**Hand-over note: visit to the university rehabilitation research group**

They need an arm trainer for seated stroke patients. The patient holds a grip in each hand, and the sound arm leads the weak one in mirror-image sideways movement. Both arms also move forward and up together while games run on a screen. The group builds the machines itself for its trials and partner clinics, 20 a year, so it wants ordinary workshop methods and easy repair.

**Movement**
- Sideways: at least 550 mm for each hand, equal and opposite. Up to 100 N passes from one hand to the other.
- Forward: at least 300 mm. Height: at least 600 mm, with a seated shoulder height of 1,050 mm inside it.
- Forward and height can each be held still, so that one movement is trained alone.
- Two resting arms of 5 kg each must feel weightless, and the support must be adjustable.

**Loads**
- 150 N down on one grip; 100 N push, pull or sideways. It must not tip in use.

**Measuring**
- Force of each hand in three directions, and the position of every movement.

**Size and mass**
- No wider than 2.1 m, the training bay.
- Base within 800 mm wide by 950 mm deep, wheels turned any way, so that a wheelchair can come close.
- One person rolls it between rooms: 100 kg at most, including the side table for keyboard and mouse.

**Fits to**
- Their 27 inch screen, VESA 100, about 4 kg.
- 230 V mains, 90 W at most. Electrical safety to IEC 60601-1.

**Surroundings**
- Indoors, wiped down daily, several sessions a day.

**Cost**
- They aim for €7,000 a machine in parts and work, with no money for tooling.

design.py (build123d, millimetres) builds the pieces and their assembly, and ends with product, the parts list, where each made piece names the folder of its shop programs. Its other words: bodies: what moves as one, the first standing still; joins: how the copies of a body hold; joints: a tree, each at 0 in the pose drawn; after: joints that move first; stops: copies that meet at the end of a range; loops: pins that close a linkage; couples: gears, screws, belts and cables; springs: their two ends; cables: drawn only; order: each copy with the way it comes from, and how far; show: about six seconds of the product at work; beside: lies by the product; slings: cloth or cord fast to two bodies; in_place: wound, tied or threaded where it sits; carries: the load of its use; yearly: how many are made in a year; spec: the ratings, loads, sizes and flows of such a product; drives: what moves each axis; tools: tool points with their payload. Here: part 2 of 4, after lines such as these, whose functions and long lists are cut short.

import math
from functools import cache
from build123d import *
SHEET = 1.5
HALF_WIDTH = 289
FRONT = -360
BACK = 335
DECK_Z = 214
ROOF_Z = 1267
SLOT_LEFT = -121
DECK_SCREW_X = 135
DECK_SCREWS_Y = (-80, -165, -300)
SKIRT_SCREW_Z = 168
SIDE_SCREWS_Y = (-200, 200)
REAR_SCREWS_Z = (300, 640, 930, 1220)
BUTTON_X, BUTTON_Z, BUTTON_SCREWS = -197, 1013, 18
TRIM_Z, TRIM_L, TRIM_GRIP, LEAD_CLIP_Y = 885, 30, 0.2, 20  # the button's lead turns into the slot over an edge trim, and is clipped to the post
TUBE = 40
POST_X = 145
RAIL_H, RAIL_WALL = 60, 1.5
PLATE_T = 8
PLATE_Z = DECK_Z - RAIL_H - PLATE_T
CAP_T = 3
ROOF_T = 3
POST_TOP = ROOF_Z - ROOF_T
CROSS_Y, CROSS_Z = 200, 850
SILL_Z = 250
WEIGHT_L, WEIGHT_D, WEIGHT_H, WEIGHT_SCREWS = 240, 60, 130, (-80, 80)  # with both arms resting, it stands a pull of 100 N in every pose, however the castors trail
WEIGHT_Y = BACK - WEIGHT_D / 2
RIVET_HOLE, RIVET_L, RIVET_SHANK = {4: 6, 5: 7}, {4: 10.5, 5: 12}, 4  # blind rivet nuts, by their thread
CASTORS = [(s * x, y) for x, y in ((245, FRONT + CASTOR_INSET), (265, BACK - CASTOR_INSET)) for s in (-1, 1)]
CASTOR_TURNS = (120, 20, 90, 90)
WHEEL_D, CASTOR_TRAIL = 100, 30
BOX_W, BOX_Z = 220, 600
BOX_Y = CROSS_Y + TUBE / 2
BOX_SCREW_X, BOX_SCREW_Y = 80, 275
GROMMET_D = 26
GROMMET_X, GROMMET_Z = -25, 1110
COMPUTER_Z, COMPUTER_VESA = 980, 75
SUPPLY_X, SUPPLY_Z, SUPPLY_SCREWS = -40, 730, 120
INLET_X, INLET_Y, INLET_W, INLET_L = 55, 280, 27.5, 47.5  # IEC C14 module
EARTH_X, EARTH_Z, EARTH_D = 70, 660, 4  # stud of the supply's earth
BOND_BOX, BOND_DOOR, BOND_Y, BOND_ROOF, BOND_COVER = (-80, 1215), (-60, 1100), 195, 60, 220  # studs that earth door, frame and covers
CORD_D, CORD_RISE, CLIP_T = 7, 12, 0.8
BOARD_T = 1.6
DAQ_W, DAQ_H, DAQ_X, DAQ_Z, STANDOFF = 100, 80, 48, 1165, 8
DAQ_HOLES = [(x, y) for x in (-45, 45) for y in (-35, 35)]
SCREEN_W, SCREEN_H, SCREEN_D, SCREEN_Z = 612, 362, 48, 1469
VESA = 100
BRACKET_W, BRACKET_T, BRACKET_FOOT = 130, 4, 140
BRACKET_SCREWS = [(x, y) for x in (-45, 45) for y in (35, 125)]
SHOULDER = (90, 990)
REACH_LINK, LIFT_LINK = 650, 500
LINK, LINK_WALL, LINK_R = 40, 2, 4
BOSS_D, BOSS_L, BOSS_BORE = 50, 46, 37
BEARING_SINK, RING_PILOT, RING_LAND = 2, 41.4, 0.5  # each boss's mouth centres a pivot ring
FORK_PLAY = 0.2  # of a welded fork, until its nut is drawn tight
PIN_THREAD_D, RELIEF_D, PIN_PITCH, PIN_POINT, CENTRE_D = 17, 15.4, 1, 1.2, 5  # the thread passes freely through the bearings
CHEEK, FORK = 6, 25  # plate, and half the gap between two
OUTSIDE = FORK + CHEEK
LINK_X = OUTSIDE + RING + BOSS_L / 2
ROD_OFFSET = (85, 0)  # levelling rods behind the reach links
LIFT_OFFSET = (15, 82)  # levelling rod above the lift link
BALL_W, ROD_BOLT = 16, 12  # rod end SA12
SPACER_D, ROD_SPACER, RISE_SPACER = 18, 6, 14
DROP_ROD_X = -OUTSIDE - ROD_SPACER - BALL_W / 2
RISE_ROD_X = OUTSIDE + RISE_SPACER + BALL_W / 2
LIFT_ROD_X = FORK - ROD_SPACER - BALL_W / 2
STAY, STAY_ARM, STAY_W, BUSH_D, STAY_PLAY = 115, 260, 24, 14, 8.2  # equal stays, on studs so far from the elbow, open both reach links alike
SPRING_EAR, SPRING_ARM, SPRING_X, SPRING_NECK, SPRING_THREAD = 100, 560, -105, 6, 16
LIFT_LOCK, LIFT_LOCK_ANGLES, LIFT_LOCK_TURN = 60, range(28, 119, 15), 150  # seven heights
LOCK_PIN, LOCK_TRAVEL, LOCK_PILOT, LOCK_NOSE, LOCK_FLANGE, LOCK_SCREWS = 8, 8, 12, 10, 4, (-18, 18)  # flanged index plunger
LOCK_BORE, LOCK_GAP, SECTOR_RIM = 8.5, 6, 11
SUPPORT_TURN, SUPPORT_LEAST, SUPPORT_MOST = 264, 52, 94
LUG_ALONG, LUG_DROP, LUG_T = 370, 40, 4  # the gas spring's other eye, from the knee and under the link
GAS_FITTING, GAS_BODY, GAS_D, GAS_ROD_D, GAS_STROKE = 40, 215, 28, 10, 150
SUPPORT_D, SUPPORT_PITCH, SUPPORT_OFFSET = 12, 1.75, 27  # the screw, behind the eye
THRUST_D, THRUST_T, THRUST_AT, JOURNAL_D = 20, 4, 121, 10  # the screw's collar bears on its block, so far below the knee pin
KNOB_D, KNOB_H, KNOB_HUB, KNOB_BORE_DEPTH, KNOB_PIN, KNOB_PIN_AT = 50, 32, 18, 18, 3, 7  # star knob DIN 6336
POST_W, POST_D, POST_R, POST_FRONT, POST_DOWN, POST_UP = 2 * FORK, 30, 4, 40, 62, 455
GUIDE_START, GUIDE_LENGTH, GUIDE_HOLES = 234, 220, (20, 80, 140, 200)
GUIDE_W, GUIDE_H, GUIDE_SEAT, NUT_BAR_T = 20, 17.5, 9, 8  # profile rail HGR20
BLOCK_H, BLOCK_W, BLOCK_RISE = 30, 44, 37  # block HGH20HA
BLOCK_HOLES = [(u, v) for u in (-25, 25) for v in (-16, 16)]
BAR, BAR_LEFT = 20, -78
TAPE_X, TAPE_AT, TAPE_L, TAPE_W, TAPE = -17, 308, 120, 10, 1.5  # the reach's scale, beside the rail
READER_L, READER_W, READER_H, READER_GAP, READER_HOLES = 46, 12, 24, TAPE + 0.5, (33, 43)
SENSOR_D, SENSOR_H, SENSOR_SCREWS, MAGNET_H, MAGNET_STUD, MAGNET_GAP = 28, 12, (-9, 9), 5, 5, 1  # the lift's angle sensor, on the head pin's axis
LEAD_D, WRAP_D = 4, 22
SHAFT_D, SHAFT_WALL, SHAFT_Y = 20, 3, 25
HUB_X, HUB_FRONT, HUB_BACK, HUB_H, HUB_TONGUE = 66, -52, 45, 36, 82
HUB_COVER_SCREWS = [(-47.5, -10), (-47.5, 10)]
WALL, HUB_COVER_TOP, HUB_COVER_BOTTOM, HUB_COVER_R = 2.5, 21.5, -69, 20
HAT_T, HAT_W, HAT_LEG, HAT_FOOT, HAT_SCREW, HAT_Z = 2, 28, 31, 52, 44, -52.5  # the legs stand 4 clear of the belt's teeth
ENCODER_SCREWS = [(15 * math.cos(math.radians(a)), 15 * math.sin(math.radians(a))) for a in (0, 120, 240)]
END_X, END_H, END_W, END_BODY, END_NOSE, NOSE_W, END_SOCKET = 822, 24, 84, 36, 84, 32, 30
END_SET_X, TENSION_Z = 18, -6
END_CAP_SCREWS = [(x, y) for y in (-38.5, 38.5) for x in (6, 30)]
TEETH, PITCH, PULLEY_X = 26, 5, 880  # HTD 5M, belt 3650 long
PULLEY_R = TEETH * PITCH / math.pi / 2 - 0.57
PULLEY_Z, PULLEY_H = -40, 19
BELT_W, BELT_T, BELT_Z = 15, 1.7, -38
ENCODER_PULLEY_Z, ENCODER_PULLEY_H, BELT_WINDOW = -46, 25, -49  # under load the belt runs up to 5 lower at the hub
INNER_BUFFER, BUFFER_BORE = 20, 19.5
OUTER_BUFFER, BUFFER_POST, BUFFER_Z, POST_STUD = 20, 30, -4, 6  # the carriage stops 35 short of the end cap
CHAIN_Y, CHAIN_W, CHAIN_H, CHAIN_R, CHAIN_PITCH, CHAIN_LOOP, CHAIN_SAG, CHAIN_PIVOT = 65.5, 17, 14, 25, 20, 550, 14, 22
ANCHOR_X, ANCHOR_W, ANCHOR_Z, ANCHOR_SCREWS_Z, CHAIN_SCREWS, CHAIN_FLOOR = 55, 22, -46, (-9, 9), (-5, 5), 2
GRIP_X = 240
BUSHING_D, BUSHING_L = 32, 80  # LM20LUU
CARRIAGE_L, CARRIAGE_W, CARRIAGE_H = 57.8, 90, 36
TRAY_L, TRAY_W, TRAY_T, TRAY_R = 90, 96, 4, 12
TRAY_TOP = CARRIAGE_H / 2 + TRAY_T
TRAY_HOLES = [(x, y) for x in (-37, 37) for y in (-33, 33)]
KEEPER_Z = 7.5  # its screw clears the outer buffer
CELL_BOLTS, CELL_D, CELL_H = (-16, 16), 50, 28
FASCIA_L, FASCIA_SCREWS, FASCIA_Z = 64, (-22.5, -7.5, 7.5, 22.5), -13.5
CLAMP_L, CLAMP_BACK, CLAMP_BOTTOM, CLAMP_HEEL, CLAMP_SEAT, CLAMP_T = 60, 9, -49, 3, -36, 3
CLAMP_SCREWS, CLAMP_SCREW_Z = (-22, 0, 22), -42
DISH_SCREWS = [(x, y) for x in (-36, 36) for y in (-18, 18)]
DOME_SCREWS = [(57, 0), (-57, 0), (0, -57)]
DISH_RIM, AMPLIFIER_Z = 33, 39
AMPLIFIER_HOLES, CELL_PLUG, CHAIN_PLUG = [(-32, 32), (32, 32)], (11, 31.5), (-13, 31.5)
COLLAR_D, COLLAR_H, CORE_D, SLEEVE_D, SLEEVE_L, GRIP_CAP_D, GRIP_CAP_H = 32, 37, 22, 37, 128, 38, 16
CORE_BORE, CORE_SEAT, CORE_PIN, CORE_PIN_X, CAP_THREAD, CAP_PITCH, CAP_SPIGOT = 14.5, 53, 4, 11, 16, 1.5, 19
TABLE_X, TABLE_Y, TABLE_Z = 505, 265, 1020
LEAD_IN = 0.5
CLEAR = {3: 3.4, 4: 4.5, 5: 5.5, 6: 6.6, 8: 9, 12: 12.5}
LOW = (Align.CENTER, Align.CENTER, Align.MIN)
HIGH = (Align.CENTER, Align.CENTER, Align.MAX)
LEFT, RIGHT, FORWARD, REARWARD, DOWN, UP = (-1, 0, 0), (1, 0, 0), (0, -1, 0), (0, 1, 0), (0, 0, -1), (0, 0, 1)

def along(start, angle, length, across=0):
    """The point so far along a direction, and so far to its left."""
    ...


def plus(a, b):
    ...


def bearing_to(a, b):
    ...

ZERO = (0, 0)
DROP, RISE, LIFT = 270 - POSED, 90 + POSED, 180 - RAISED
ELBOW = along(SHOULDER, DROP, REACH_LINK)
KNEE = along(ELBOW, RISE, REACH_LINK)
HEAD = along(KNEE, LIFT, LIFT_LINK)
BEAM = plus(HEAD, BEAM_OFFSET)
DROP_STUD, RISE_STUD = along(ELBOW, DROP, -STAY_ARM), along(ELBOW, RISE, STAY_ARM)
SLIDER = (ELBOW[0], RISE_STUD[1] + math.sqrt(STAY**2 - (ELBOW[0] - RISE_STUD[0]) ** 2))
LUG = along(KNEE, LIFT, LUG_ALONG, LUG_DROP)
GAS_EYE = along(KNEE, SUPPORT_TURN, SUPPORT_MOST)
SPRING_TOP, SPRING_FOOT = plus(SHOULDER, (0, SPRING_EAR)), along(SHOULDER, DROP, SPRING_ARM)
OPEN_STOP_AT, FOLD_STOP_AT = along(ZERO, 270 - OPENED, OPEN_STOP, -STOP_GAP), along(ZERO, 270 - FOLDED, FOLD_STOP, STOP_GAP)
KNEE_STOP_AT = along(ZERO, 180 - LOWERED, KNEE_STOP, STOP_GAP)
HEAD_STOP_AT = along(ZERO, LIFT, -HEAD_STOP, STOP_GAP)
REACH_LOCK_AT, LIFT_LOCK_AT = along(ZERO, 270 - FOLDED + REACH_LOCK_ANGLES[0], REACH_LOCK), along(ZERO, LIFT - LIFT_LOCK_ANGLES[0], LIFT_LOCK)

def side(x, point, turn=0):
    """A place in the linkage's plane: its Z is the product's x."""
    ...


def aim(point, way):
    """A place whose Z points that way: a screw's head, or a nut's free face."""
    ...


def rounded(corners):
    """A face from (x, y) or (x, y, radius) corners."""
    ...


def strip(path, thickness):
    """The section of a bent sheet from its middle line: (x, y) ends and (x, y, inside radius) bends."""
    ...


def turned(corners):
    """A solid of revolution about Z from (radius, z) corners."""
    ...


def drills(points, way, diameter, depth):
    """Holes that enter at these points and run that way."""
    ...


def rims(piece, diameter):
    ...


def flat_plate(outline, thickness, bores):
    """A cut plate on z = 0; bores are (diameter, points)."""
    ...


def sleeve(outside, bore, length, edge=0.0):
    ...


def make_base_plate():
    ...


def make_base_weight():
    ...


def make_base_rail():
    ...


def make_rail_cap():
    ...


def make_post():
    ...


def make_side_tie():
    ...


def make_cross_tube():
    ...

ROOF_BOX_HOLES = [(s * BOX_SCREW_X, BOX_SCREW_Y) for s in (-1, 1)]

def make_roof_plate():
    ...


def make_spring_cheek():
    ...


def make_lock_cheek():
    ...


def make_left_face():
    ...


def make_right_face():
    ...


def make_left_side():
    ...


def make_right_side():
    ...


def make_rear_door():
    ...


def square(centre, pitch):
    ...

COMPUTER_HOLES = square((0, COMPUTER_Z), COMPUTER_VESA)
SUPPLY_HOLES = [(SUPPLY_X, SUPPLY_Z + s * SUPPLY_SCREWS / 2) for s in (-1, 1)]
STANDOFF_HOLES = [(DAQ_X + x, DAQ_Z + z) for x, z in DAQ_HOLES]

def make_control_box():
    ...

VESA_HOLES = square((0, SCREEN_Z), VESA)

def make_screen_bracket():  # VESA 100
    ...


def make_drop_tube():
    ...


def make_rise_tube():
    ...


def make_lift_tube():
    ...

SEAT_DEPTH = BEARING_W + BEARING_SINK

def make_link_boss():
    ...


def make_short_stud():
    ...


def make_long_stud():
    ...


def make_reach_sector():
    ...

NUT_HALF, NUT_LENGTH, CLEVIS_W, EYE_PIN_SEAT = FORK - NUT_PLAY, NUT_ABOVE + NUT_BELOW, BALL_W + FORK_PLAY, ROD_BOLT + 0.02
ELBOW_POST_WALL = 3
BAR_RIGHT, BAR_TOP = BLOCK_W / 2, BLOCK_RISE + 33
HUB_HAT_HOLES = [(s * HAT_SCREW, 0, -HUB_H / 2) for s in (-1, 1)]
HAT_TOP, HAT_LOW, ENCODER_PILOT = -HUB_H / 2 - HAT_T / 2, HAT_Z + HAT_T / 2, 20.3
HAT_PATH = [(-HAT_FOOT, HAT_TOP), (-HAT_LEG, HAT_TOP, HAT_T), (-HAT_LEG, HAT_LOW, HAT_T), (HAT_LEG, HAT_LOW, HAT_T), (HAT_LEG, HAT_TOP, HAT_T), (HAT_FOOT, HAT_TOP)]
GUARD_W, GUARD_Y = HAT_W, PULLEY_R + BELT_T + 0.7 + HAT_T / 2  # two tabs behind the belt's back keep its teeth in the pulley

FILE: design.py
GUARD_PATH = [(-GUARD_Y, BELT_Z + BELT_W), (-GUARD_Y, HAT_LOW, HAT_T), (GUARD_Y, HAT_LOW, HAT_T), (GUARD_Y, BELT_Z + BELT_W)]


def make_encoder_bracket():
    with BuildPart() as piece:
        extrude(Plane.XZ * strip(HAT_PATH, HAT_T), HAT_W / 2, both=True)
        extrude(Plane.YZ * strip(GUARD_PATH, HAT_T), GUARD_W / 2, both=True)
        add(drills([(0, 0, HAT_Z)], UP, ENCODER_PILOT, HAT_T) + drills([(x, y, HAT_Z) for x, y in ENCODER_SCREWS], UP, CLEAR[3], HAT_T), mode=Mode.SUBTRACT)
        add(drills(HUB_HAT_HOLES, DOWN, CLEAR[4], HAT_T), mode=Mode.SUBTRACT)
    return piece.part


ANCHOR_TOP, ANCHOR_END = 16, 76
ANCHOR_PATH = [(HUB_BACK + HAT_T / 2, ANCHOR_TOP), (HUB_BACK + HAT_T / 2, ANCHOR_Z - HAT_T / 2, HAT_T), (ANCHOR_END, ANCHOR_Z - HAT_T / 2)]


def make_chain_anchor():
    with BuildPart() as piece:
        extrude(Plane.YZ * strip(ANCHOR_PATH, HAT_T), ANCHOR_W / 2, both=True)
        add(drills([(0, HUB_BACK, v) for v in ANCHOR_SCREWS_Z], REARWARD, CLEAR[4], HAT_T), mode=Mode.SUBTRACT)
        add(drills([(u, CHAIN_Y, ANCHOR_Z) for u in CHAIN_SCREWS], DOWN, CLEAR[3], HAT_T), mode=Mode.SUBTRACT)
    return piece.part


def make_hub_cover():
    x, front = HUB_X + WALL, HUB_FRONT - 0.5 - WALL
    with BuildPart() as piece:
        extrude(Plane.XZ.offset(-HUB_BACK) * rounded([(-x, HUB_COVER_TOP, 3), (-x, HUB_COVER_BOTTOM, HUB_COVER_R), (x, HUB_COVER_BOTTOM, HUB_COVER_R), (x, HUB_COVER_TOP, 3)]), HUB_BACK - front, dir=FORWARD)
        fillet(piece.faces().sort_by(Axis.Y)[0].edges(), 2)
        room = [(-HUB_X, HUB_COVER_TOP - WALL), (-HUB_X, HUB_COVER_BOTTOM + WALL, HUB_COVER_R - WALL), (HUB_X, HUB_COVER_BOTTOM + WALL, HUB_COVER_R - WALL), (HUB_X, HUB_COVER_TOP - WALL)]
        extrude(Plane.XZ.offset(-HUB_BACK) * rounded(room), HUB_BACK - front - WALL, dir=FORWARD, mode=Mode.SUBTRACT)
        window = [(HUB_BACK, 18), (-SHAFT_Y - 18, 18, 17), (-SHAFT_Y - 18, -18, 17), (-SHAFT_Y, -18), (-SHAFT_Y, BELT_WINDOW, 3), (HUB_BACK, BELT_WINDOW)]
        extrude(Plane.YZ * rounded(window), 2 * x, both=True, mode=Mode.SUBTRACT)  # shafts and belt pass here
        with BuildSketch(Plane.XY.offset(HUB_COVER_BOTTOM)):
            with Locations((0, HUB_BACK / 2)):
                SlotCenterToCenter(HUB_BACK, 40, rotation=90)  # the encoder looks out here
        extrude(amount=WALL, mode=Mode.SUBTRACT)
        add(drills([(-x, y, z) for y, z in HUB_COVER_SCREWS], RIGHT, CLEAR[3], 2 * x), mode=Mode.SUBTRACT)
    return piece.part


def make_end_cap():
    half, top, low = END_W / 2 + 0.5, 20, -44.5
    with BuildPart() as piece:
        extrude(Plane.XZ * rounded([(0, top), (97, top, 4), (88, low, 7), (44, low, 5), (44, -8, 5), (12, -8, 5), (0, 13)]), half + WALL, both=True)
        fillet([e for e in piece.edges() if abs(e.center().Y) > half and (e.center().Z > top - 1 or e.center().X > 50)], 2)
        extrude(Plane.XZ * rounded([(-20, top - WALL), (94.1, top - WALL, 2), (85.7, low + 1.5, 5), (-20, low + 1.5)]), half, both=True, mode=Mode.SUBTRACT)
        seats = [(x, y, END_H / 2) for x, y in END_CAP_SCREWS]
        add(drills(seats, UP, 9, top - END_H / 2 - 1))  # bosses for inserts
        add(drills(seats, UP, 4, 6.6), mode=Mode.SUBTRACT)
        add(drills([(END_NOSE, 0, TENSION_Z)], RIGHT, 6.6, 20), mode=Mode.SUBTRACT)  # the key reaches the tension screw here
    return piece.part


# ---------------------------------------------------------------- carriages and handles

BUSHING_FIT = BUSHING_D + 0.02


def make_carriage_block():
    with BuildPart() as piece:
        Box(CARRIAGE_L, CARRIAGE_W, CARRIAGE_H)
        add(drills([(-CARRIAGE_L / 2, s * SHAFT_Y, 0) for s in (-1, 1)], RIGHT, BUSHING_FIT, CARRIAGE_L), mode=Mode.SUBTRACT)
        chamfer(rims(piece, BUSHING_FIT), LEAD_IN)
        with Locations(*[(x, 0, 0) for x in CELL_BOLTS]):
            Hole(CLEAR[5] / 2)
        for s in (-1, 1):
            add(drills([(s * CARRIAGE_L / 2, 0, KEEPER_Z)], (-s, 0, 0), 3, 6), mode=Mode.SUBTRACT)
        add(drills([(x, -CARRIAGE_W / 2, FASCIA_Z) for x in FASCIA_SCREWS], REARWARD, 3, 5.5), mode=Mode.SUBTRACT)
    return piece.part


def make_lower_tray():
    return flat_plate(RectangleRounded(TRAY_L, TRAY_W, TRAY_R), TRAY_T, [(CLEAR[5], [(x, 0) for x in CELL_BOLTS] + TRAY_HOLES)])


TRAY_CHAIN_HOLES = [(x, CHAIN_Y) for x in CHAIN_SCREWS]


def make_upper_tray():
    x, y, tab = TRAY_L / 2, TRAY_W / 2, ANCHOR_W / 2
    outline = rounded([(-x, -y, TRAY_R), (x, -y, TRAY_R), (x, y, TRAY_R), (tab, y, 4), (tab, ANCHOR_END, 4), (-tab, ANCHOR_END, 4), (-tab, y, 4), (-x, y, TRAY_R)])
    return flat_plate(outline, TRAY_T, [(CLEAR[5], [(u, 0) for u in CELL_BOLTS]), (3, DISH_SCREWS + TRAY_CHAIN_HOLES)])


def make_carriage_fascia():
    return flat_plate(RectangleRounded(FASCIA_L, CARRIAGE_H - 0.6, 1), SHEET, [(CLEAR[3], [(x, FASCIA_Z) for x in FASCIA_SCREWS])])


def make_bushing_keeper():  # lies in the ring grooves of both bushings
    return flat_plate(RectangleRounded(19.2, 24, 2), SHEET, [(CLEAR[3], [(0, KEEPER_Z)])])


CLAMP_TEETH = [k * PITCH for k in range(-5, 6)]
CLAMP_GROOVE_W, CLAMP_GROOVE_D, CLAMP_GROOVE_END, CLAMP_BORE = 3, 2.2, BELT_Z + 1, 9.5


def make_belt_clamp():  # HTD 5M; the belt's teeth lie in its grooves
    face, heel = -PULLEY_R, CLAMP_BOTTOM + CLAMP_HEEL
    with BuildPart() as piece:
        extrude(Plane.YZ * rounded([(face, -TRAY_TOP), (face, heel), (face - BELT_T, heel), (face - BELT_T, CLAMP_BOTTOM), (CLAMP_BACK, CLAMP_BOTTOM), (CLAMP_BACK, -TRAY_TOP)]), CLAMP_L / 2, both=True)
        with BuildSketch(Plane.XZ.offset(-face)):
            with Locations(*[(x, CLAMP_GROOVE_END + BELT_W) for x in CLAMP_TEETH]):
                SlotCenterToCenter(2 * BELT_W, CLAMP_GROOVE_W, rotation=90)
        extrude(amount=-CLAMP_GROOVE_D, mode=Mode.SUBTRACT)
        add(drills([(x, 0, -TRAY_TOP) for x in CELL_BOLTS], DOWN, CLEAR[5], 30) + drills([(x, 0, CLAMP_SEAT) for x in CELL_BOLTS], DOWN, CLAMP_BORE, 30), mode=Mode.SUBTRACT)
        add(drills([(x, face, CLAMP_SCREW_Z) for x in CLAMP_SCREWS], REARWARD, 3, 7), mode=Mode.SUBTRACT)
    return piece.part


def make_clamp_plate():
    x, top = CLAMP_L / 2, -TRAY_TOP - 0.5
    return flat_plate(rounded([(-x, CLAMP_BOTTOM, 2), (x, CLAMP_BOTTOM, 2), (x, top, 2), (-x, top, 2)]), CLAMP_T, [(CLEAR[3], [(u, CLAMP_SCREW_Z) for u in CLAMP_SCREWS])])


def make_housing_dish():
    rim, floor = DISH_RIM + WALL, TRAY_TOP + WALL
    with BuildPart() as piece:
        add(turned([(CELL_D / 2 + 1, TRAY_TOP), (50, TRAY_TOP), (50, DISH_RIM - 2), (52, DISH_RIM), (63, DISH_RIM), (63, rim), (51, rim), (47.5, DISH_RIM - 1), (47.5, floor), (CELL_D / 2 + 1, floor)]))
        add(drills([(x, y, floor) for x, y in AMPLIFIER_HOLES], UP, 8, AMPLIFIER_Z - floor))  # posts for the board
        add(drills([(x, y, AMPLIFIER_Z) for x, y in AMPLIFIER_HOLES], DOWN, 4, 6), mode=Mode.SUBTRACT)
        add(drills([(x, y, TRAY_TOP) for x, y in DISH_SCREWS], UP, CLEAR[3], WALL) + drills([(x, y, DISH_RIM) for x, y in DOME_SCREWS], UP, CLEAR[3], WALL), mode=Mode.SUBTRACT)
        with Locations((0, CELL_D, floor + 0.5)):
            Box(14, 14, 6, align=LOW, mode=Mode.SUBTRACT)  # the lead passes here with its 12 x 4.5 plug
    return piece.part


def make_housing_dome():
    seat, neck = DISH_RIM + WALL, COLLAR_D / 2 + 1.5
    with BuildPart() as piece:
        add(turned([(63.4, DISH_RIM), (66, DISH_RIM, 1), (68.5, 61, 8), (60, 73, 12), (26, 84, 10), (23, 84), (22, 83), (neck, 83), (neck, 81.5), (25.5, 81.5, 8), (58.5, 70.9, 10), (65.9, 60.3, 6)]))
        add(drills([(x, y, seat) for x, y in DOME_SCREWS], UP, 9, 34.5))  # bosses for inserts
        add(drills([(x, y, seat) for x, y in DOME_SCREWS], UP, 4, 7), mode=Mode.SUBTRACT)
    return piece.part


CORE_TAP, CORE_PIN_DEPTH, CAP_RELIEF_D, CAP_RELIEF = CAP_SPIGOT + 3, 6.5, 13.6, 3
CORE_PROFILE = [(0, 0), (COLLAR_D / 2 - 0.5, 0), (COLLAR_D / 2, 0.5), (COLLAR_D / 2, COLLAR_H - 0.5), (COLLAR_D / 2 - 0.5, COLLAR_H), (CORE_D / 2, COLLAR_H), (CORE_D / 2, COLLAR_H + SLEEVE_L - 1), (CORE_D / 2 - 1, COLLAR_H + SLEEVE_L), (0, COLLAR_H + SLEEVE_L)]
GRIP_CAP_R = 10


def make_grip_core():
    with BuildPart() as piece:
        add(turned(CORE_PROFILE))
        add(drills([(0, 0, 0)], UP, CLEAR[8], CORE_SEAT) + drills([(0, 0, CORE_SEAT)], UP, CORE_BORE, SLEEVE_L), mode=Mode.SUBTRACT)  # the bolt goes in from the top
        add(drills([(0, 0, COLLAR_H + SLEEVE_L)], DOWN, CAP_THREAD, CORE_TAP) + drills([(CORE_PIN_X, 0, 0)], UP, CORE_PIN, CORE_PIN_DEPTH), mode=Mode.SUBTRACT)
    return piece.part


def make_grip_cap():
    with BuildPart() as piece:
        Cylinder(GRIP_CAP_D / 2, GRIP_CAP_H, align=LOW)
        fillet(piece.edges().sort_by(Axis.Z)[-1], GRIP_CAP_R)
        r = CAP_THREAD / 2
        add(turned([(0, 0), (CAP_RELIEF_D / 2, 0), (CAP_RELIEF_D / 2, -CAP_RELIEF), (r, -CAP_RELIEF), (r, 1 - CAP_SPIGOT), (r - 1, -CAP_SPIGOT), (0, -CAP_SPIGOT)]))
    return piece.part


AMPLIFIER_OUTLINE = [(-50, 27), (50, 27), (50, 34), (24, 56), (-24, 56), (-50, 34)]


def make_amplifier_board():
    return flat_plate(rounded(AMPLIFIER_OUTLINE), BOARD_T, [(3.2, AMPLIFIER_HOLES)])


def make_acquisition_board():
    return flat_plate(Rectangle(DAQ_W, DAQ_H), BOARD_T, [(3.2, DAQ_HOLES)])


# ---------------------------------------------------------------- standard parts

CAP_HEADS = {3: (5.5, 2.5), 4: (7, 3), 5: (8.5, 4), 8: (13, 6), 12: (18, 10)}
BUTTON_HEADS = {3: (5.7, 1.65, 2), 4: (7.6, 2.2, 2.5), 5: (9.5, 2.75, 3), 6: (10.5, 3.3, 4), 8: (14, 4.4, 5)}


def with_socket(body, top, key, depth):
    with BuildPart() as piece:
        add(body)
        with BuildSketch(Plane.XY.offset(top)):
            RegularPolygon(key / 2, 6, major_radius=False)
        extrude(amount=-depth, mode=Mode.SUBTRACT)
    return piece.part


@cache
def cap_screw(d, length):
    head, key = CAP_HEADS[d]
    return with_socket(turned([(0, d), (head / 2, d), (head / 2, 0), (d / 2, 0), (d / 2, -length), (0, -length)]), d, key, d / 2)


@cache
def button_screw(d, length):
    head, high, key = BUTTON_HEADS[d]
    return with_socket(turned([(0, high), (key * 0.65, high), (head * 0.44, high / 2), (head / 2, high / 6), (head / 2, 0), (d / 2, 0), (d / 2, -length), (0, -length)]), high, key, high * 0.6)


@cache
def set_screw(d, length):
    return with_socket(turned([(0, 0), (d / 2, 0), (d / 2, 0.6 - length), (d / 2 - 0.6, -length), (0, -length)]), 0, d / 2, d / 2)


@cache
def nut(d, flats, high, collar=0):
    with BuildPart() as piece:
        with BuildSketch():
            RegularPolygon(flats / 2, 6, major_radius=False)
        extrude(amount=high)
        if collar:
            Cylinder(flats * 0.45, high + collar, align=LOW)
        Hole(d / 2)
    return piece.part


@cache
def rivet_nut(d):
    return turned([(d / 2, 0), (RIVET_HOLE[d] / 2, 0), (RIVET_HOLE[d] / 2, -RIVET_L[d]), (d / 2, -RIVET_L[d])])


def make_shaft_nut():  # GUK, with a nylon ring that locks it
    with BuildPart() as piece:
        add(turned([(PIN_THREAD_D / 2, 0), (12, 0), (14, 1), (14, 5.7), (12, 6), (12, 8.7), (PIN_THREAD_D / 2, 8.7)]))
        with PolarLocations(14, 4):
            Box(3.8, 4, 10, align=LOW, mode=Mode.SUBTRACT)
    return piece.part


def make_shoulder_screw():  # low head, shoulder 10 x 8, M8
    return with_socket(turned([(0, 4), (8, 4), (8, 0), (4.98, 0), (4.98, -STAY_PLAY), (4, -STAY_PLAY), (4, -STAY_PLAY - 13), (0, -STAY_PLAY - 13)]), 4, 4, 3)


def hex_post(flats, high, stud, tap=0):
    """A hexagon on z = 0 with an M4 stud below; its top may be tapped."""
    with BuildPart() as piece:
        with BuildSketch():
            RegularPolygon(flats / 2, 6, major_radius=False)
        extrude(amount=high)
        Cylinder(2, stud, align=HIGH)
        if tap:
            add(drills([(0, 0, high)], DOWN, 4, tap), mode=Mode.SUBTRACT)
    return piece.part


def make_e_clip():  # DIN 6799
    with BuildPart() as piece:
        add(sleeve(16, 8, 1))
        with Locations((8, 0, 0)):
            Box(16, 6.5, 4, mode=Mode.SUBTRACT)
    return piece.part


def make_grommet(panel):
    r = GROMMET_D / 2
    return turned([(9, -3), (r + 3, -3, 1.5), (r + 3, 0), (r, 0), (r, panel), (r + 1.5, panel), (r - 0.5, panel + 3), (9, panel + 3)])


# ---------------------------------------------------------------- bought units

CASTOR_HUB = PLATE_Z - 6


def make_castor_stem():
    return turned([(0, PLATE_Z + 25), (6, PLATE_Z + 25), (6, PLATE_Z), (19, PLATE_Z), (19, CASTOR_HUB), (8, CASTOR_HUB), (8, CASTOR_HUB - 25), (11, CASTOR_HUB - 25), (11, CASTOR_HUB - 30), (0, CASTOR_HUB - 30)])


def make_castor_body():
    r = WHEEL_D / 2
    with BuildPart() as piece:
        with Locations((0, 0, CASTOR_HUB)):
            Cylinder(20, 36, align=HIGH)
        extrude(Plane.XZ * rounded([(-18, CASTOR_HUB - 28), (-18, r - 5, 20), (CASTOR_TRAIL + 30, r - 25, 20), (CASTOR_TRAIL + r - 4, r + 25, 25), (CASTOR_TRAIL, WHEEL_D + 6, 20), (15, CASTOR_HUB - 28)]), 11, both=True)
        with Locations((CASTOR_TRAIL + r - 6, 0, r + 28)):
            Box(30, 20, 6)  # brake pedal
        add(turned([(0, CASTOR_HUB), (8.05, CASTOR_HUB), (8.05, CASTOR_HUB - 24.95), (11.05, CASTOR_HUB - 24.95), (11.05, CASTOR_HUB - 30.05), (0, CASTOR_HUB - 30.05)]), mode=Mode.SUBTRACT)
        add(drills([(CASTOR_TRAIL, -20, r)], REARWARD, 10.1, 40), mode=Mode.SUBTRACT)
    return piece.part


def make_castor_wheels():
    r = WHEEL_D / 2
    half = [(5, 11.1), (14, 11.1), (14, 12), (r, 12, 4), (r, 34, 6), (r - 11, 34), (r - 12, 31), (12, 35), (0, 35)]
    return turned(half + [(p[0], -p[1], *p[2:]) for p in half[::-1]])


def make_screen():
    with BuildPart() as piece:
        with BuildSketch(Plane.XZ.offset(SCREEN_D)):
            RectangleRounded(SCREEN_W, SCREEN_H, 4)
        extrude(amount=-14)
        with BuildSketch(Plane.XZ.offset(SCREEN_D)):
            with Locations((0, 6)):
                Rectangle(SCREEN_W - 14, SCREEN_H - 26)
        extrude(amount=-0.8, mode=Mode.SUBTRACT)
        with BuildSketch(Plane.XZ.offset(SCREEN_D - 14)):
            RectangleRounded(420, 270, 30)
        extrude(amount=14 - SCREEN_D, taper=30)
        add(drills([(x, 0, z) for x, z in square(ZERO, VESA)], FORWARD, 4, 10), mode=Mode.SUBTRACT)
    return piece.part


def make_camera():
    """Its clip straddles the screen's top edge, at the origin."""
    with BuildPart() as piece:
        extrude(Plane.YZ * rounded([(-10, -6), (-7, -6), (-7, 0), (7, 0), (7, -25), (11, -25), (11, 5), (-10, 5)]), 20, both=True)
        with Locations((0, 0, 5)):
            Cylinder(7, 6, align=LOW)
        with BuildSketch(Plane.XZ):
            with Locations((0, 24)):
                RectangleRounded(84, 28, 9)
        extrude(amount=13, both=True)
        add(drills([(0, -13, 24)], REARWARD, 16, 2), mode=Mode.SUBTRACT)
    return piece.part


def unit_case(size, radius, screws, d, depth):
    """A case that stands on z = 0 and is screwed from below."""
    with BuildPart() as piece:
        with BuildSketch():
            RectangleRounded(size[0], size[1], radius)
        extrude(amount=size[2])
        add(drills([(x, y, 0) for x, y in screws], UP, d, depth), mode=Mode.SUBTRACT)
    return piece.part


def make_inlet():
    with BuildPart() as piece:
        Box(INLET_W + 4, INLET_L + 4, 2.5, align=HIGH)
        Box(INLET_W - 0.2, INLET_L - 0.2, 28, align=LOW)
        with Locations((0, 0, SHEET + 0.1)):
            Box(INLET_W + 0.8, 10, 2, align=LOW)
        with Locations((0, -10, -2.5)):
            Box(23, 16, 15, align=LOW, mode=Mode.SUBTRACT)
        with Locations((0, 15, -2.5)):
            Box(17, 10, 3, align=HIGH)
    return piece.part


def make_cord_clip():
    """Its loop lies along X, above its screw."""
    r = CORD_D / 2 + CLIP_T
    with BuildPart() as piece:
        extrude(Plane.YZ * rounded([(-6, 0), (CORD_RISE, 0), (CORD_RISE, 2 * CLIP_T), (-6, 2 * CLIP_T)]), 6, both=True)
        add(drills([(-6, CORD_RISE, r)], RIGHT, 2 * r + 0.4, 12))
        add(drills([(-6, CORD_RISE, r)], RIGHT, CORD_D, 12) + drills([(0, 0, 0)], UP, CLEAR[5], r), mode=Mode.SUBTRACT)
        split(bisect_by=Plane.XY)
    return piece.part


def make_edge_trim():
    """Over a sheet that lies to the left of the origin and in front of it."""
    with BuildPart() as piece:
        extrude(rounded([(-4, 1), (1, 1, 1), (1, -SHEET - 1, 1), (-4, -SHEET - 1), (-4, TRIM_GRIP - SHEET), (0, -SHEET), (0, 0), (-4, -TRIM_GRIP)]), TRIM_L / 2, both=True)
    return piece.part


def make_lead_clip():
    """Stuck on x = 0; the lead runs along Y."""
    with BuildPart() as piece:
        extrude(Plane.XZ * rounded([(0, -7), (0.6, -7), (0.6, -2.5), (4.6, -2.5, 2), (4.6, 2.5, 2), (0.6, 2.5), (0.6, 7), (0, 7)]), 6, both=True)
        add(drills([(2.2, -6, 0)], REARWARD, 3.1, 12), mode=Mode.SUBTRACT)
    return piece.part


def make_tube_plug():
    with BuildPart() as piece:
        with BuildSketch():
            RectangleRounded(POST_W, POST_D, POST_R)
        extrude(amount=3)
        with BuildSketch():
            RectangleRounded(POST_W - 2 * ELBOW_POST_WALL + 0.4, POST_D - 2 * ELBOW_POST_WALL + 0.4, 1)  # over its ribs
        extrude(amount=-10)
    return piece.part


def make_button_base():
    with BuildPart() as piece:
        add(turned([(0, 0), (28, 0), (28, 7, 3), (0, 7)]))
        add(drills([(s * BUTTON_SCREWS, 0, 0) for s in (-1, 1)], UP, 3, 5.5), mode=Mode.SUBTRACT)
    return piece.part


def make_rod_eye(shank):
    """An eye about Z with a spherical seat; its shank runs along X in steps of (diameter, start, end)."""
    with BuildPart() as piece:
        Cylinder(16, 12)
        for diameter, start, end in shank:
            add(drills([(start, 0, 0)], RIGHT, diameter, end - start))
        Sphere(11.15, mode=Mode.SUBTRACT)
    return piece.part


def make_eye_ball():
    with BuildPart() as piece:
        Sphere(11.1)
        Box(30, 30, BALL_W, mode=Mode.INTERSECT)
        Hole(ROD_BOLT / 2 + 0.02)
    return piece.part


GAS_MOUTH = GAS_FITTING + GAS_BODY


def make_gas_tube():
    with BuildPart() as piece:
        add(make_rod_eye([(11, 13, 20), (13, 20, GAS_FITTING), (GAS_D, GAS_FITTING, GAS_MOUTH)]))
        add(drills([(GAS_MOUTH, 0, 0)], LEFT, GAS_ROD_D + 0.1, GAS_BODY - 10), mode=Mode.SUBTRACT)
    return piece.part


def make_gas_rod():
    return make_rod_eye([(11, 13, 20), (13, 20, GAS_FITTING), (GAS_ROD_D, GAS_FITTING, GAS_FITTING + GAS_STROKE + 50)])


def make_star_knob():
    """Its hub's face is z = 0."""
    with BuildPart() as piece:
        with BuildSketch(Plane.XY.offset(KNOB_H / 2)):
            Circle(KNOB_D / 2)
            with PolarLocations(KNOB_D / 2 + 4, 7):
                Circle(8, mode=Mode.SUBTRACT)
            fillet(vertices(), 3)
        extrude(amount=KNOB_H / 2)
        Cylinder(KNOB_HUB / 2, KNOB_H / 2, align=LOW)
        add(drills([(0, 0, 0)], UP, JOURNAL_D, KNOB_BORE_DEPTH) + drills([(KNOB_HUB, 0, KNOB_PIN_AT)], LEFT, KNOB_PIN, 2 * KNOB_HUB), mode=Mode.SUBTRACT)
    return piece.part


def make_spring_post():
    reach = -SPRING_X - LINK_X - OUTSIDE
    with BuildPart() as piece:
        neck = SPRING_NECK / 2 - 0.05
        add(turned([(0, -SPRING_THREAD), (4, -SPRING_THREAD), (4, reach - 4.2), (5.5, reach - 4.2), (5.5, reach - 2.2), (neck, reach - 2.2), (neck, reach + 2.2), (5.5, reach + 2.2), (5.5, reach + 4.2), (0, reach + 4.2)]))
        with BuildSketch():
            RegularPolygon(6.5, 6, major_radius=False)
        extrude(amount=5)
    return piece.part


PLUNGER_BARREL = 20


def make_plunger_body():
    with BuildPart() as piece:
        with BuildSketch():
            SlotOverall(48, 20)
        extrude(amount=LOCK_FLANGE)
        Cylinder(8, PLUNGER_BARREL, align=LOW)
        Cylinder(LOCK_PILOT / 2 - 0.03, LOCK_NOSE, align=HIGH)
        Hole(LOCK_PIN / 2 + 0.03)
        add(drills([(u, 0, 0) for u in LOCK_SCREWS], UP, CLEAR[5], LOCK_FLANGE) + drills([(0, 0, 2)], UP, LOCK_PIN + 2.2, LOCK_TRAVEL + 2), mode=Mode.SUBTRACT)
    return piece.part


def make_plunger_knob():
    r, collar, seat = LOCK_PIN / 2, LOCK_TRAVEL + 2, PLUNGER_BARREL + LOCK_TRAVEL
    pin = [(0, -LOCK_NOSE), (r - LEAD_IN, -LOCK_NOSE), (r, LEAD_IN - LOCK_NOSE), (r, collar), (r + 1, collar), (r + 1, collar + 2), (r, collar + 2), (r, seat)]
    return turned(pin + [(8, seat), (8, seat + 7), (12.5, seat + 11), (12.5, seat + 17, 3), (0, seat + 17)])


def rail_section(play):
    y = GUIDE_W / 2 + play
    half = [(y, -1 * bool(play)), (y, 8 + play), (y - 2, 10 + play), (y - 2, 12.5 - play), (y, 14.5 - play), (y, GUIDE_H + play)]
    return Plane.YZ * rounded(half + [(-y, z) for y, z in half[::-1]])


def make_profile_rail():
    with BuildPart() as piece:
        extrude(rail_section(0), GUIDE_LENGTH, dir=RIGHT)
        with Locations(*[(x, 0, GUIDE_H) for x in GUIDE_HOLES]):
            CounterBoreHole(3, 4.75, GUIDE_H - GUIDE_SEAT)
    return piece.part


def make_slider_block():
    with BuildPart() as piece:
        with Locations((0, 0, BLOCK_H)):
            Box(65, BLOCK_W, BLOCK_H - 4.6, align=HIGH)
        with Locations((0, 0, BLOCK_H - 1)):
            Box(92, BLOCK_W - 1, BLOCK_H - 5.6, align=HIGH)
        extrude(rail_section(0.03), 50, both=True, mode=Mode.SUBTRACT)
        add(drills([(x, y, BLOCK_H) for x, y in BLOCK_HOLES], DOWN, 5, 6), mode=Mode.SUBTRACT)
    return piece.part


def make_read_head():
    """Its face is x = 0, and the scale passes along Z, under the middle of its width."""
    with BuildPart() as piece:
        Box(READER_L, READER_W, READER_H, align=(Align.MIN, Align.CENTER, Align.MIN))
        fillet(piece.edges().filter_by(Axis.Z), 1)
        add(drills([(u, 0, 0) for u in READER_HOLES], UP, CLEAR[3], READER_H), mode=Mode.SUBTRACT)
    return piece.part


def make_angle_sensor():
    """It is screwed on at z = 0, and looks along its axis at the magnet."""
    with BuildPart() as piece:
        add(turned([(0, 0), (SENSOR_D / 2, 0), (SENSOR_D / 2, SENSOR_H, 1), (0, SENSOR_H)]))
        add(drills([(u, 0, 0) for u in SENSOR_SCREWS], UP, 3, 7), mode=Mode.SUBTRACT)
    return piece.part


def make_ball_bushing():
    r, end, groove = BUSHING_D / 2, BUSHING_L / 2, CARRIAGE_L / 2
    half = [(r, groove), (15.25, groove), (15.25, groove + 1.6), (r, groove + 1.6), (r, end - 0.5), (r - 0.5, end), (SHAFT_D / 2 + 0.02, end)]
    return turned(half + [(a, -b) for a, b in half[::-1]])


def make_inner_buffer():
    ribs = [p for k in range(3) for p in ((14, k * INNER_BUFFER / 3), (17, (k + 0.2) * INNER_BUFFER / 3, 1), (17, (k + 0.8) * INNER_BUFFER / 3, 1))]
    return turned([(BUFFER_BORE / 2, 0), *ribs, (14, INNER_BUFFER), (BUFFER_BORE / 2, INNER_BUFFER)])


def make_outer_buffer():
    return turned([(0, -10), (2, -10), (2, 0), (7.5, 0), (7.5, OUTER_BUFFER, 1), (0, OUTER_BUFFER)])


def toothed_pulley(height):
    with BuildPart() as piece:
        with BuildSketch():
            Circle(PULLEY_R)
            with PolarLocations(PULLEY_R - 0.65, TEETH):
                Circle(1.5, mode=Mode.SUBTRACT)
        extrude(amount=height)
    return piece.part


def make_end_pulley():
    with BuildPart() as piece:
        add(toothed_pulley(PULLEY_H))
        with Locations((0, 0, 0), (0, 0, PULLEY_H - 1)):
            Cylinder(23, 1, align=LOW)
        Hole(11.5)
        with Locations((0, 0, 0), (0, 0, PULLEY_H - 8)):
            Cylinder((26 - 0.012) / 2, 8, align=LOW, mode=Mode.SUBTRACT)
    return piece.part


def make_encoder_pulley():
    with BuildPart() as piece:
        add(toothed_pulley(ENCODER_PULLEY_H))
        Hole(3.01)
        add(drills([(0, 0, ENCODER_PULLEY_H / 2)], RIGHT, 4, 25), mode=Mode.SUBTRACT)
    return piece.part


def make_encoder():
    with BuildPart() as piece:
        add(turned([(0, -34), (19, -34, 2), (19, 0), (10, 0), (10, 4), (3.03, 4), (3.03, -10), (5.1, -10), (5.1, -14.1), (0, -14.1)]))
        add(drills([(x, y, 0) for x, y in ENCODER_SCREWS], DOWN, 3, 6), mode=Mode.SUBTRACT)
    return piece.part


def make_encoder_shaft():
    with BuildPart() as piece:
        add(turned([(0, -14.05), (5, -14.05), (5, -10.05), (3, -10.05), (3, 24), (0, 24)]))
        with Locations((2.5, 0, 10)):
            Box(2, 8, 20, align=(Align.MIN, Align.CENTER, Align.MIN), mode=Mode.SUBTRACT)
    return piece.part


def make_belt():
    with BuildPart() as piece:
        with BuildSketch():
            SlotCenterToCenter(2 * PULLEY_X, 2 * (PULLEY_R + BELT_T))
            SlotCenterToCenter(2 * PULLEY_X, 2 * PULLEY_R, mode=Mode.SUBTRACT)
        extrude(amount=BELT_W)
    return piece.part

CHAIN_LOW, CHAIN_HIGH = ANCHOR_Z + CHAIN_H / 2, CARRIAGE_H / 2 - CHAIN_H / 2


def make_energy_chain():
    """From the anchor on the hub out to its loop, and back to the carriage."""
    start, end, lead = ANCHOR_X - ANCHOR_W / 2, GRIP_X + ANCHOR_W / 2, ANCHOR_W + 8
    low, high, tip = CHAIN_LOW - CHAIN_SAG, CHAIN_HIGH - CHAIN_SAG, CHAIN_LOOP + CHAIN_R

    def path(thickness):
        r = CHAIN_R - thickness / 2 - 1
        return [(start, CHAIN_LOW), (start + lead, CHAIN_LOW, 50), (tip, low, r), (tip, high, r), (end + lead, CHAIN_HIGH, 50), (end, CHAIN_HIGH)]

    with BuildPart() as piece:
        extrude(Plane.XZ * strip(path(CHAIN_H), CHAIN_H), CHAIN_W / 2, both=True)
        extrude(Plane.XZ * strip(path(CHAIN_H - 7), CHAIN_H - 7), CHAIN_W / 2 - 3, both=True, mode=Mode.SUBTRACT)
        for first, a, b in ((start + lead, CHAIN_LOW, low), (end + lead, CHAIN_HIGH, high)):
            steps = range(CHAIN_PITCH // 2, int(CHAIN_LOOP - first), CHAIN_PITCH)
            with Locations(*[(first + s, 0, a + (b - a) * s / (tip - first)) for s in steps]):
                Box(11, CHAIN_W - 6, CHAIN_H + 2, mode=Mode.SUBTRACT)
                Box(7, CHAIN_W, 5, mode=Mode.SUBTRACT)
        with Locations((ANCHOR_X, 0, ANCHOR_Z + CHAIN_FLOOR)):
            Box(ANCHOR_W, CHAIN_W - 6, CHAIN_H, align=LOW, mode=Mode.SUBTRACT)
        add(drills([(ANCHOR_X + u, 0, ANCHOR_Z) for u in CHAIN_SCREWS], UP, CLEAR[3], CHAIN_FLOOR), mode=Mode.SUBTRACT)
        for s in (-1, 1):
            add(drills([(GRIP_X + CHAIN_PIVOT, s * CHAIN_W / 2, CHAIN_HIGH)], (0, s, 0), 5, 0.6))
    return piece.part


def make_chain_end():
    """Its two ears snap over the pips of the last link."""
    with BuildPart() as piece:
        Box(ANCHOR_W, CHAIN_W, CHAIN_H, align=HIGH)
        with Locations(*[(CHAIN_PIVOT / 2, s * (CHAIN_W / 2 + 0.6), 0) for s in (-1, 1)]):
            Box(CHAIN_PIVOT + CHAIN_H, 1.2, CHAIN_H, align=HIGH)
        add(drills([(CHAIN_PIVOT, -CHAIN_W, -CHAIN_H / 2)], REARWARD, 5.1, 2 * CHAIN_W), mode=Mode.SUBTRACT)
        with Locations((0, 0, -CHAIN_FLOOR)):
            Box(ANCHOR_W, CHAIN_W - 6, CHAIN_H, align=HIGH, mode=Mode.SUBTRACT)
        add(drills([(u, 0, 0) for u in CHAIN_SCREWS], DOWN, CLEAR[3], CHAIN_FLOOR), mode=Mode.SUBTRACT)
    return piece.part


def make_cable_tie():
    """Round a link along X, and round the leads on its +Y face."""
    half, out = LINK / 2, LINK / 2 + 2 * LEAD_D
    with BuildPart() as piece:
        extrude(Plane.YZ * rounded([(-half - 1, -half - 1, LINK_R + 1), (out + 1, -half - 1, 8), (out + 1, half + 1, 8), (-half - 1, half + 1, LINK_R + 1)]), 2, both=True)
        with Locations((0, -half, 0)):
            Box(6, 5, 6, align=(Align.CENTER, Align.MAX, Align.CENTER))
        extrude(Plane.YZ * rounded([(-half, -half, LINK_R), (out, -half, 7), (out, half, 7), (-half, half, LINK_R)]), 3, both=True, mode=Mode.SUBTRACT)
    return piece.part


def make_load_cell():
    with BuildPart() as piece:
        add(turned([(0, 0), (CELL_D / 2, 0), (CELL_D / 2, CELL_H - 3), (COLLAR_D / 2, CELL_H - 3), (COLLAR_D / 2, CELL_H), (0, CELL_H)]))
        add(drills([(x, 0, 0) for x in CELL_BOLTS], UP, 5, 10) + drills([(0, 0, CELL_H)], DOWN, 8, 14) + drills([(CORE_PIN_X, 0, CELL_H)], DOWN, CORE_PIN, CORE_PIN_DEPTH), mode=Mode.SUBTRACT)
    return piece.part


def make_grip_sleeve():
    r, bore = SLEEVE_D / 2, CORE_D - 0.6
    grooves = [p for z in range(16, SLEEVE_L, 16) for p in ((r, z - 1), (r - 0.8, z), (r, z + 1))]
    return turned([(bore / 2, 0), (r, 0, 1.5), *grooves, (r, SLEEVE_L, 1.5), (bore / 2, SLEEVE_L)])


def make_table_stand():
    return turned([(0, 0), (125, 0), (125, 18, 8), (16, 24), (16, 560), (18, 560), (18, 600), (13, 600), (13, TABLE_Z - 18), (45, TABLE_Z - 18), (45, TABLE_Z - 12), (0, TABLE_Z - 12)])


def make_keyboard():
    with BuildPart() as piece:
        with BuildSketch():
            RectangleRounded(135, 380, 8)
        extrude(amount=13)
        with BuildSketch(Plane.XY.offset(13)):
            with GridLocations(20, 20, 6, 18):
                Rectangle(16, 16)
        extrude(amount=5)
    return piece.part


def make_mouse():
    with BuildPart() as piece:
        with BuildSketch():
            SlotOverall(105, 60)
        extrude(amount=32)
        fillet(piece.faces().sort_by(Axis.Z)[-1].edges(), 24)
    return piece.part


# ---------------------------------------------------------------- places

BOSSES = [(-LINK_X, SHOULDER), (-LINK_X, ELBOW), (LINK_X, ELBOW), (LINK_X, KNEE), (0, KNEE), (0, HEAD)]
BEARINGS = [side(x + dx, p) for x, p in BOSSES for dx in (BEARING_SINK - BOSS_L / 2, BOSS_L / 2 - SEAT_DEPTH)]
RINGS = [aim((x + s * (BOSS_L / 2 - BEARING_SINK), *p), (s, 0, 0)) for x, p in BOSSES for s in (-1, 1)]
SHOULDER_LEFT = -LINK_X - OUTSIDE - FORK_PLAY
SHOULDER_ROD, ELBOW_ROD, KNEE_ROD = plus(SHOULDER, ROD_OFFSET), plus(ELBOW, ROD_OFFSET), plus(KNEE, ROD_OFFSET)
KNEE_LIFT_ROD, HEAD_LIFT_ROD = plus(KNEE, LIFT_OFFSET), plus(HEAD, LIFT_OFFSET)
RODS = [(side(DROP_ROD_X, SHOULDER_ROD, DROP), REACH_LINK), (side(RISE_ROD_X, ELBOW_ROD, RISE), REACH_LINK), (side(LIFT_ROD_X, KNEE_LIFT_ROD, LIFT), LIFT_LINK)]
ROD_ENDS = [place * end for place, length in RODS for end in (Pos(), Pos(length, 0, 0) * Rot(0, 0, 180))]
ELBOW_NUT_X = DROP_ROD_X - BALL_W / 2 - ROD_SPACER  # the bolt's plain shank reaches through both rod ends
SHORT_SPACERS = [(-OUTSIDE - ROD_SPACER, SHOULDER_ROD), (-OUTSIDE - ROD_SPACER, ELBOW_ROD), (FORK - ROD_SPACER, KNEE_LIFT_ROD), (FORK - ROD_SPACER, HEAD_LIFT_ROD), (ELBOW_NUT_X, ELBOW_ROD)]
GAS_TURN = bearing_to(GAS_EYE, LUG)
GAS_ENDS = [side(0, GAS_EYE, GAS_TURN), side(0, LUG, GAS_TURN + 180)]
LUG_OUTSIDE = CLEVIS_W / 2 + LUG_T
THRUST = along(KNEE, SUPPORT_TURN, THRUST_AT, SUPPORT_OFFSET)
ON_THRUST = Location(Plane((0, *THRUST), x_dir=RIGHT, z_dir=(0, *along(ZERO, SUPPORT_TURN, -1))))
ON_ARM = side(0, HEAD, LIFT + 180)
STOPS = [(-LINK_X, plus(SHOULDER, OPEN_STOP_AT)), (-LINK_X, plus(SHOULDER, FOLD_STOP_AT)), (0, plus(HEAD, HEAD_STOP_AT))]
STUBS = [aim((s * FORK, *plus(KNEE, KNEE_STOP_AT)), (-s, 0, 0)) for s in (-1, 1)]
LOCKS = [side(-FORK, plus(SHOULDER, REACH_LOCK_AT)), side(-OUTSIDE, plus(KNEE, LIFT_LOCK_AT), LIFT_LOCK_TURN) * Rot(180, 0, 0)]
DROP_STAY_X, RISE_STAY_X = BAR_LEFT - STAY_PLAY / 2, BAR_RIGHT + STAY_PLAY / 2
STAY_EYES = [(DROP_STAY_X, SLIDER), (DROP_STAY_X, DROP_STUD), (RISE_STAY_X, SLIDER), (RISE_STAY_X, RISE_STUD)]
ON_POST = Location(Plane((0, ELBOW[0] + POST_FRONT, ELBOW[1]), x_dir=UP, z_dir=FORWARD))
ON_BAR = Location(Plane((0, *SLIDER), x_dir=RIGHT, z_dir=FORWARD))
ON_READER = Location(Plane((TAPE_X, ELBOW[0] + POST_FRONT - READER_GAP, SLIDER[1] - BAR / 2), x_dir=FORWARD, z_dir=DOWN))
TIES = [side(-LINK_X, along(ELBOW, DROP, -s), DROP) for s in (240, 430)] + [side(LINK_X, along(ELBOW, RISE, s), RISE + 180) for s in (240, 430)]
TIES += [side(0, along(KNEE, LIFT, s), LIFT) * Rot(-90, 0, 0) for s in (255, 300)]
ON_BEAM = Pos(0, *BEAM)
HANDS = [ON_BEAM, ON_BEAM * Rot(0, 0, 180)]
ENDS = [hand * Pos(END_X, 0, 0) for hand in HANDS]
PULLEYS = [hand * Pos(PULLEY_X, 0, 0) for hand in HANDS]
CARRIAGES = [ON_BEAM * Pos(s * GRIP_X, 0, 0) for s in (1, -1)]
CLAMPS = [hand * Pos(GRIP_X, 0, 0) for hand in HANDS]
CELL_TOP = TRAY_TOP + CELL_H
GRIP_TOP = CELL_TOP + COLLAR_H + SLEEVE_L
COVER_RIVETS = ([Pos(DECK_SCREW_X, y, DECK_Z) for y in DECK_SCREWS_Y] + [aim((DECK_SCREW_X, FRONT, SKIRT_SCREW_Z), FORWARD)]
                + [aim((s * POST_X, BACK, z), REARWARD) for s in (-1, 1) for z in REAR_SCREWS_Z])
ON_SILL = Location(Plane((-BOX_SCREW_X, TUBE, SILL_Z), x_dir=LEFT, z_dir=REARWARD))
BOX_RIVETS = [aim((s * BOX_SCREW_X, BOX_Y, CROSS_Z), REARWARD) for s in (-1, 1)] + [Pos(x, y, POST_TOP) for x, y in ROOF_BOX_HOLES]
BRACKET_RIVETS = [Pos(x, y, ROOF_Z) for x, y in BRACKET_SCREWS]
EARTHS = [(aim((x, BOX_Y, z), REARWARD), SHEET) for x, z in ((EARTH_X, EARTH_Z), BOND_BOX)] + [(aim((BOND_ROOF, BOND_Y, ROOF_Z), DOWN), ROOF_T)]
EARTHS += [(aim((BOND_DOOR[0], BACK + 2 * SHEET, BOND_DOOR[1]), FORWARD), SHEET)] + [(aim((s * BOND_COVER, BOND_Y, ROOF_Z + SHEET), DOWN), SHEET) for s in (-1, 1)]
WHEELS = [Pos(x, y, 0) * Rot(0, 0, turn) for (x, y), turn in zip(CASTORS, CASTOR_TURNS)]


def in_box(x, z):
    """On the inside of the control box's front wall."""
    return Location(Plane((x, BOX_Y + SHEET, z), x_dir=LEFT, z_dir=REARWARD))


def each(piece, places):
    return [place * piece for place in places]


if __name__ == "__main__":
    m4x10, m4x12, m5x16, m3x6, m3x8 = button_screw(4, 10), button_screw(4, 12), button_screw(5, 16), button_screw(3, 6), button_screw(3, 8)
    ball, insert = make_eye_ball(), turned([(1.5, 0), (2, 0), (2, -4), (1.5, -4)])
    assembly = Compound(children=[
        Pos(0, 0, PLATE_Z) * make_base_plate(),  # Base plate-1
        *each(make_base_rail(), [Pos(s * POST_X, 0, DECK_Z - RAIL_H / 2) * Rot(0, 0, 90) for s in (-1, 1)]),  # Base rail
        *each(make_rail_cap(), [Pos(s * POST_X, FRONT + CAP_T, DECK_Z - RAIL_H / 2) * Rot(90, 0, 0) for s in (-1, 1)]),  # Rail cap
        *each(make_post(), [Location(Plane((s * POST_X, y, 0), x_dir=UP, z_dir=REARWARD)) for y in (TUBE / 2, BACK - TUBE / 2) for s in (-1, 1)]),  # Post
        *each(make_side_tie(), [Pos(s * POST_X, TUBE, CROSS_Z) * Rot(0, 0, 90) for s in (-1, 1)]),  # Side tie
        *each(make_cross_tube(), [Pos(0, CROSS_Y, CROSS_Z), Pos(0, TUBE / 2, SILL_Z)]),  # Cross tube
        side(SHOULDER_LEFT, SHOULDER) * make_spring_cheek(),  # Spring cheek-1
        side(-OUTSIDE, SHOULDER) * make_lock_cheek(),  # Lock cheek-1
        Pos(0, 0, POST_TOP) * make_roof_plate(),  # Roof plate-1
        *each(make_castor_stem(), WHEELS),  # Castor stem
        *each(make_castor_body(), WHEELS),  # Castor body
        *each(make_castor_wheels(), [w * Pos(CASTOR_TRAIL, 0, WHEEL_D / 2) * Rot(90, 0, 0) for w in WHEELS]),  # Castor wheels
        *each(nut(12, 18, 10.8, 3.6), [Pos(x, y, PLATE_Z + PLATE_T) for x, y in CASTORS]),  # Castor nut
        Pos(0, WEIGHT_Y, PLATE_Z + PLATE_T + WEIGHT_H / 2) * make_base_weight(),  # Base weight-1
        *each(button_screw(8, 20), [aim((x, WEIGHT_Y, PLATE_Z), DOWN) for x in WEIGHT_SCREWS]),  # Weight screw
        *each(rivet_nut(4), COVER_RIVETS),  # Cover rivet nut
        *each(rivet_nut(5), BOX_RIVETS + BRACKET_RIVETS + [ON_SILL]),  # Frame rivet nut
        ON_SILL * make_cord_clip(),  # Cord clip-1
        ON_SILL * Pos(0, 0, 2 * CLIP_T) * m5x16,  # Cord clip screw-1

        Pos() * make_left_face(),  # Left face-1
        Pos() * make_left_side(),  # Left side-1
        Pos() * make_right_face(),  # Right face-1
        Pos() * make_right_side(),  # Right side-1
        Pos(0, BACK + 2 * SHEET, 0) * Rot(90, 0, 0) * make_rear_door(),  # Rear door-1
        *each(m4x12, [place * Pos(0, 0, SHEET) for place in COVER_RIVETS[:3]]),  # Deck screw
        COVER_RIVETS[3] * Pos(0, 0, SHEET) * m4x12,  # Skirt screw-1
        *each(m4x10, [aim((s * (HALF_WIDTH + SHEET), y, PLATE_Z + PLATE_T / 2), (s, 0, 0)) for s in (-1, 1) for y in SIDE_SCREWS_Y]),  # Side screw
        *each(m4x12, [aim((s * POST_X, BACK + SHEET, REAR_SCREWS_Z[0]), REARWARD) for s in (-1, 1)]),  # Rear screw
        *each(m4x12, [aim((s * POST_X, BACK + 2 * SHEET, z), REARWARD) for s in (-1, 1) for z in REAR_SCREWS_Z[1:]]),  # Door screw
        Pos(BUTTON_X, -SHEET, BUTTON_Z) * Rot(90, 0, 0) * make_button_base(),  # Button base-1
        Pos(BUTTON_X, -SHEET, BUTTON_Z) * Rot(90, 0, 0) * turned([(0, 7), (13, 7), (13, 24, 5), (0, 24)]),  # Button head-1
        *each(m3x6, [aim((BUTTON_X + s * BUTTON_SCREWS, 0, BUTTON_Z), REARWARD) for s in (-1, 1)]),  # Button screw
        Pos(SLOT_LEFT, 0, TRIM_Z) * make_edge_trim(),  # Edge trim-1
        Pos(TUBE / 2 - POST_X, LEAD_CLIP_Y, TRIM_Z) * make_lead_clip(),  # Lead clip-1

        Pos() * make_control_box(),  # Control box-1
        *each(m5x16, [place * Pos(0, 0, wall) for place, wall in zip(BOX_RIVETS, (SHEET, SHEET, ROOF_T, ROOF_T))]),  # Box screw
        in_box(0, COMPUTER_Z) * unit_case((118, 112, 38), 10, square(ZERO, COMPUTER_VESA), 4, 8),  # Computer-1
        *each(button_screw(4, 8), [aim((x, BOX_Y, z), FORWARD) for x, z in COMPUTER_HOLES]),  # Computer screw
        in_box(SUPPLY_X, SUPPLY_Z) * unit_case((82, 150, 34), 2, [(0, s * SUPPLY_SCREWS / 2) for s in (-1, 1)], 3, 6),  # Power supply-1
        *each(m3x6, [aim((x, BOX_Y, z), FORWARD) for x, z in SUPPLY_HOLES]),  # Supply screw
        *each(sleeve(4.2, 3, STANDOFF), [aim((x, BOX_Y, z), REARWARD) for x, z in STANDOFF_HOLES]),  # Standoff
        in_box(DAQ_X, DAQ_Z) * Pos(0, 0, STANDOFF - SHEET) * make_acquisition_board(),  # Acquisition board-1
        *each(m3x6, [aim((x, BOX_Y + STANDOFF + BOARD_T, z), REARWARD) for x, z in STANDOFF_HOLES]),  # Acquisition screw
        *each(Cylinder(EARTH_D / 2, 12, align=LOW), [place for place, wall in EARTHS]),  # Earth stud
        *each(nut(4, 7, 3.2, 1.8), [place * Pos(0, 0, wall) for place, wall in EARTHS]),  # Earth nut
        Pos(INLET_X, INLET_Y, BOX_Z) * make_inlet(),  # Mains inlet-1
        aim((GROMMET_X, BOX_Y, GROMMET_Z), REARWARD) * make_grommet(SHEET),  # Box grommet-1
        Pos(0, BOX_SCREW_Y, POST_TOP) * make_grommet(ROOF_T),  # Roof grommet-1

        Pos() * make_screen_bracket(),  # Screen bracket-1
        *each(m5x16, [place * Pos(0, 0, BRACKET_T) for place in BRACKET_RIVETS]),  # Bracket screw
        Pos(0, 0, SCREEN_Z) * make_screen(),  # Screen-1
        *each(m4x12, [aim((x, BRACKET_T, z), REARWARD) for x, z in VESA_HOLES]),  # Screen screw
        Pos(0, 7 - SCREEN_D, SCREEN_Z + SCREEN_H / 2) * make_camera(),  # Camera-1

        side(-LINK_X, SHOULDER, DROP) * make_drop_tube(),  # Drop tube-1
        side(LINK_X, ELBOW, RISE) * make_rise_tube(),  # Rise tube-1
        side(0, KNEE, LIFT) * make_lift_tube(),  # Lift tube-1
        *each(make_link_boss(), [side(x, p) for x, p in BOSSES]),  # Link boss
        aim((BAR_LEFT, *DROP_STUD), LEFT) * make_short_stud(),  # Short stud-1
        *each(make_long_stud(), [aim((-LINK_X - OUTSIDE, *SPRING_FOOT), LEFT), aim((BAR_RIGHT + STAY_PLAY, *RISE_STUD), LEFT)]),  # Long stud
        side(-OUTSIDE - LOCK_GAP - CHEEK, SHOULDER, DROP) * make_reach_sector(),  # Reach sector-1
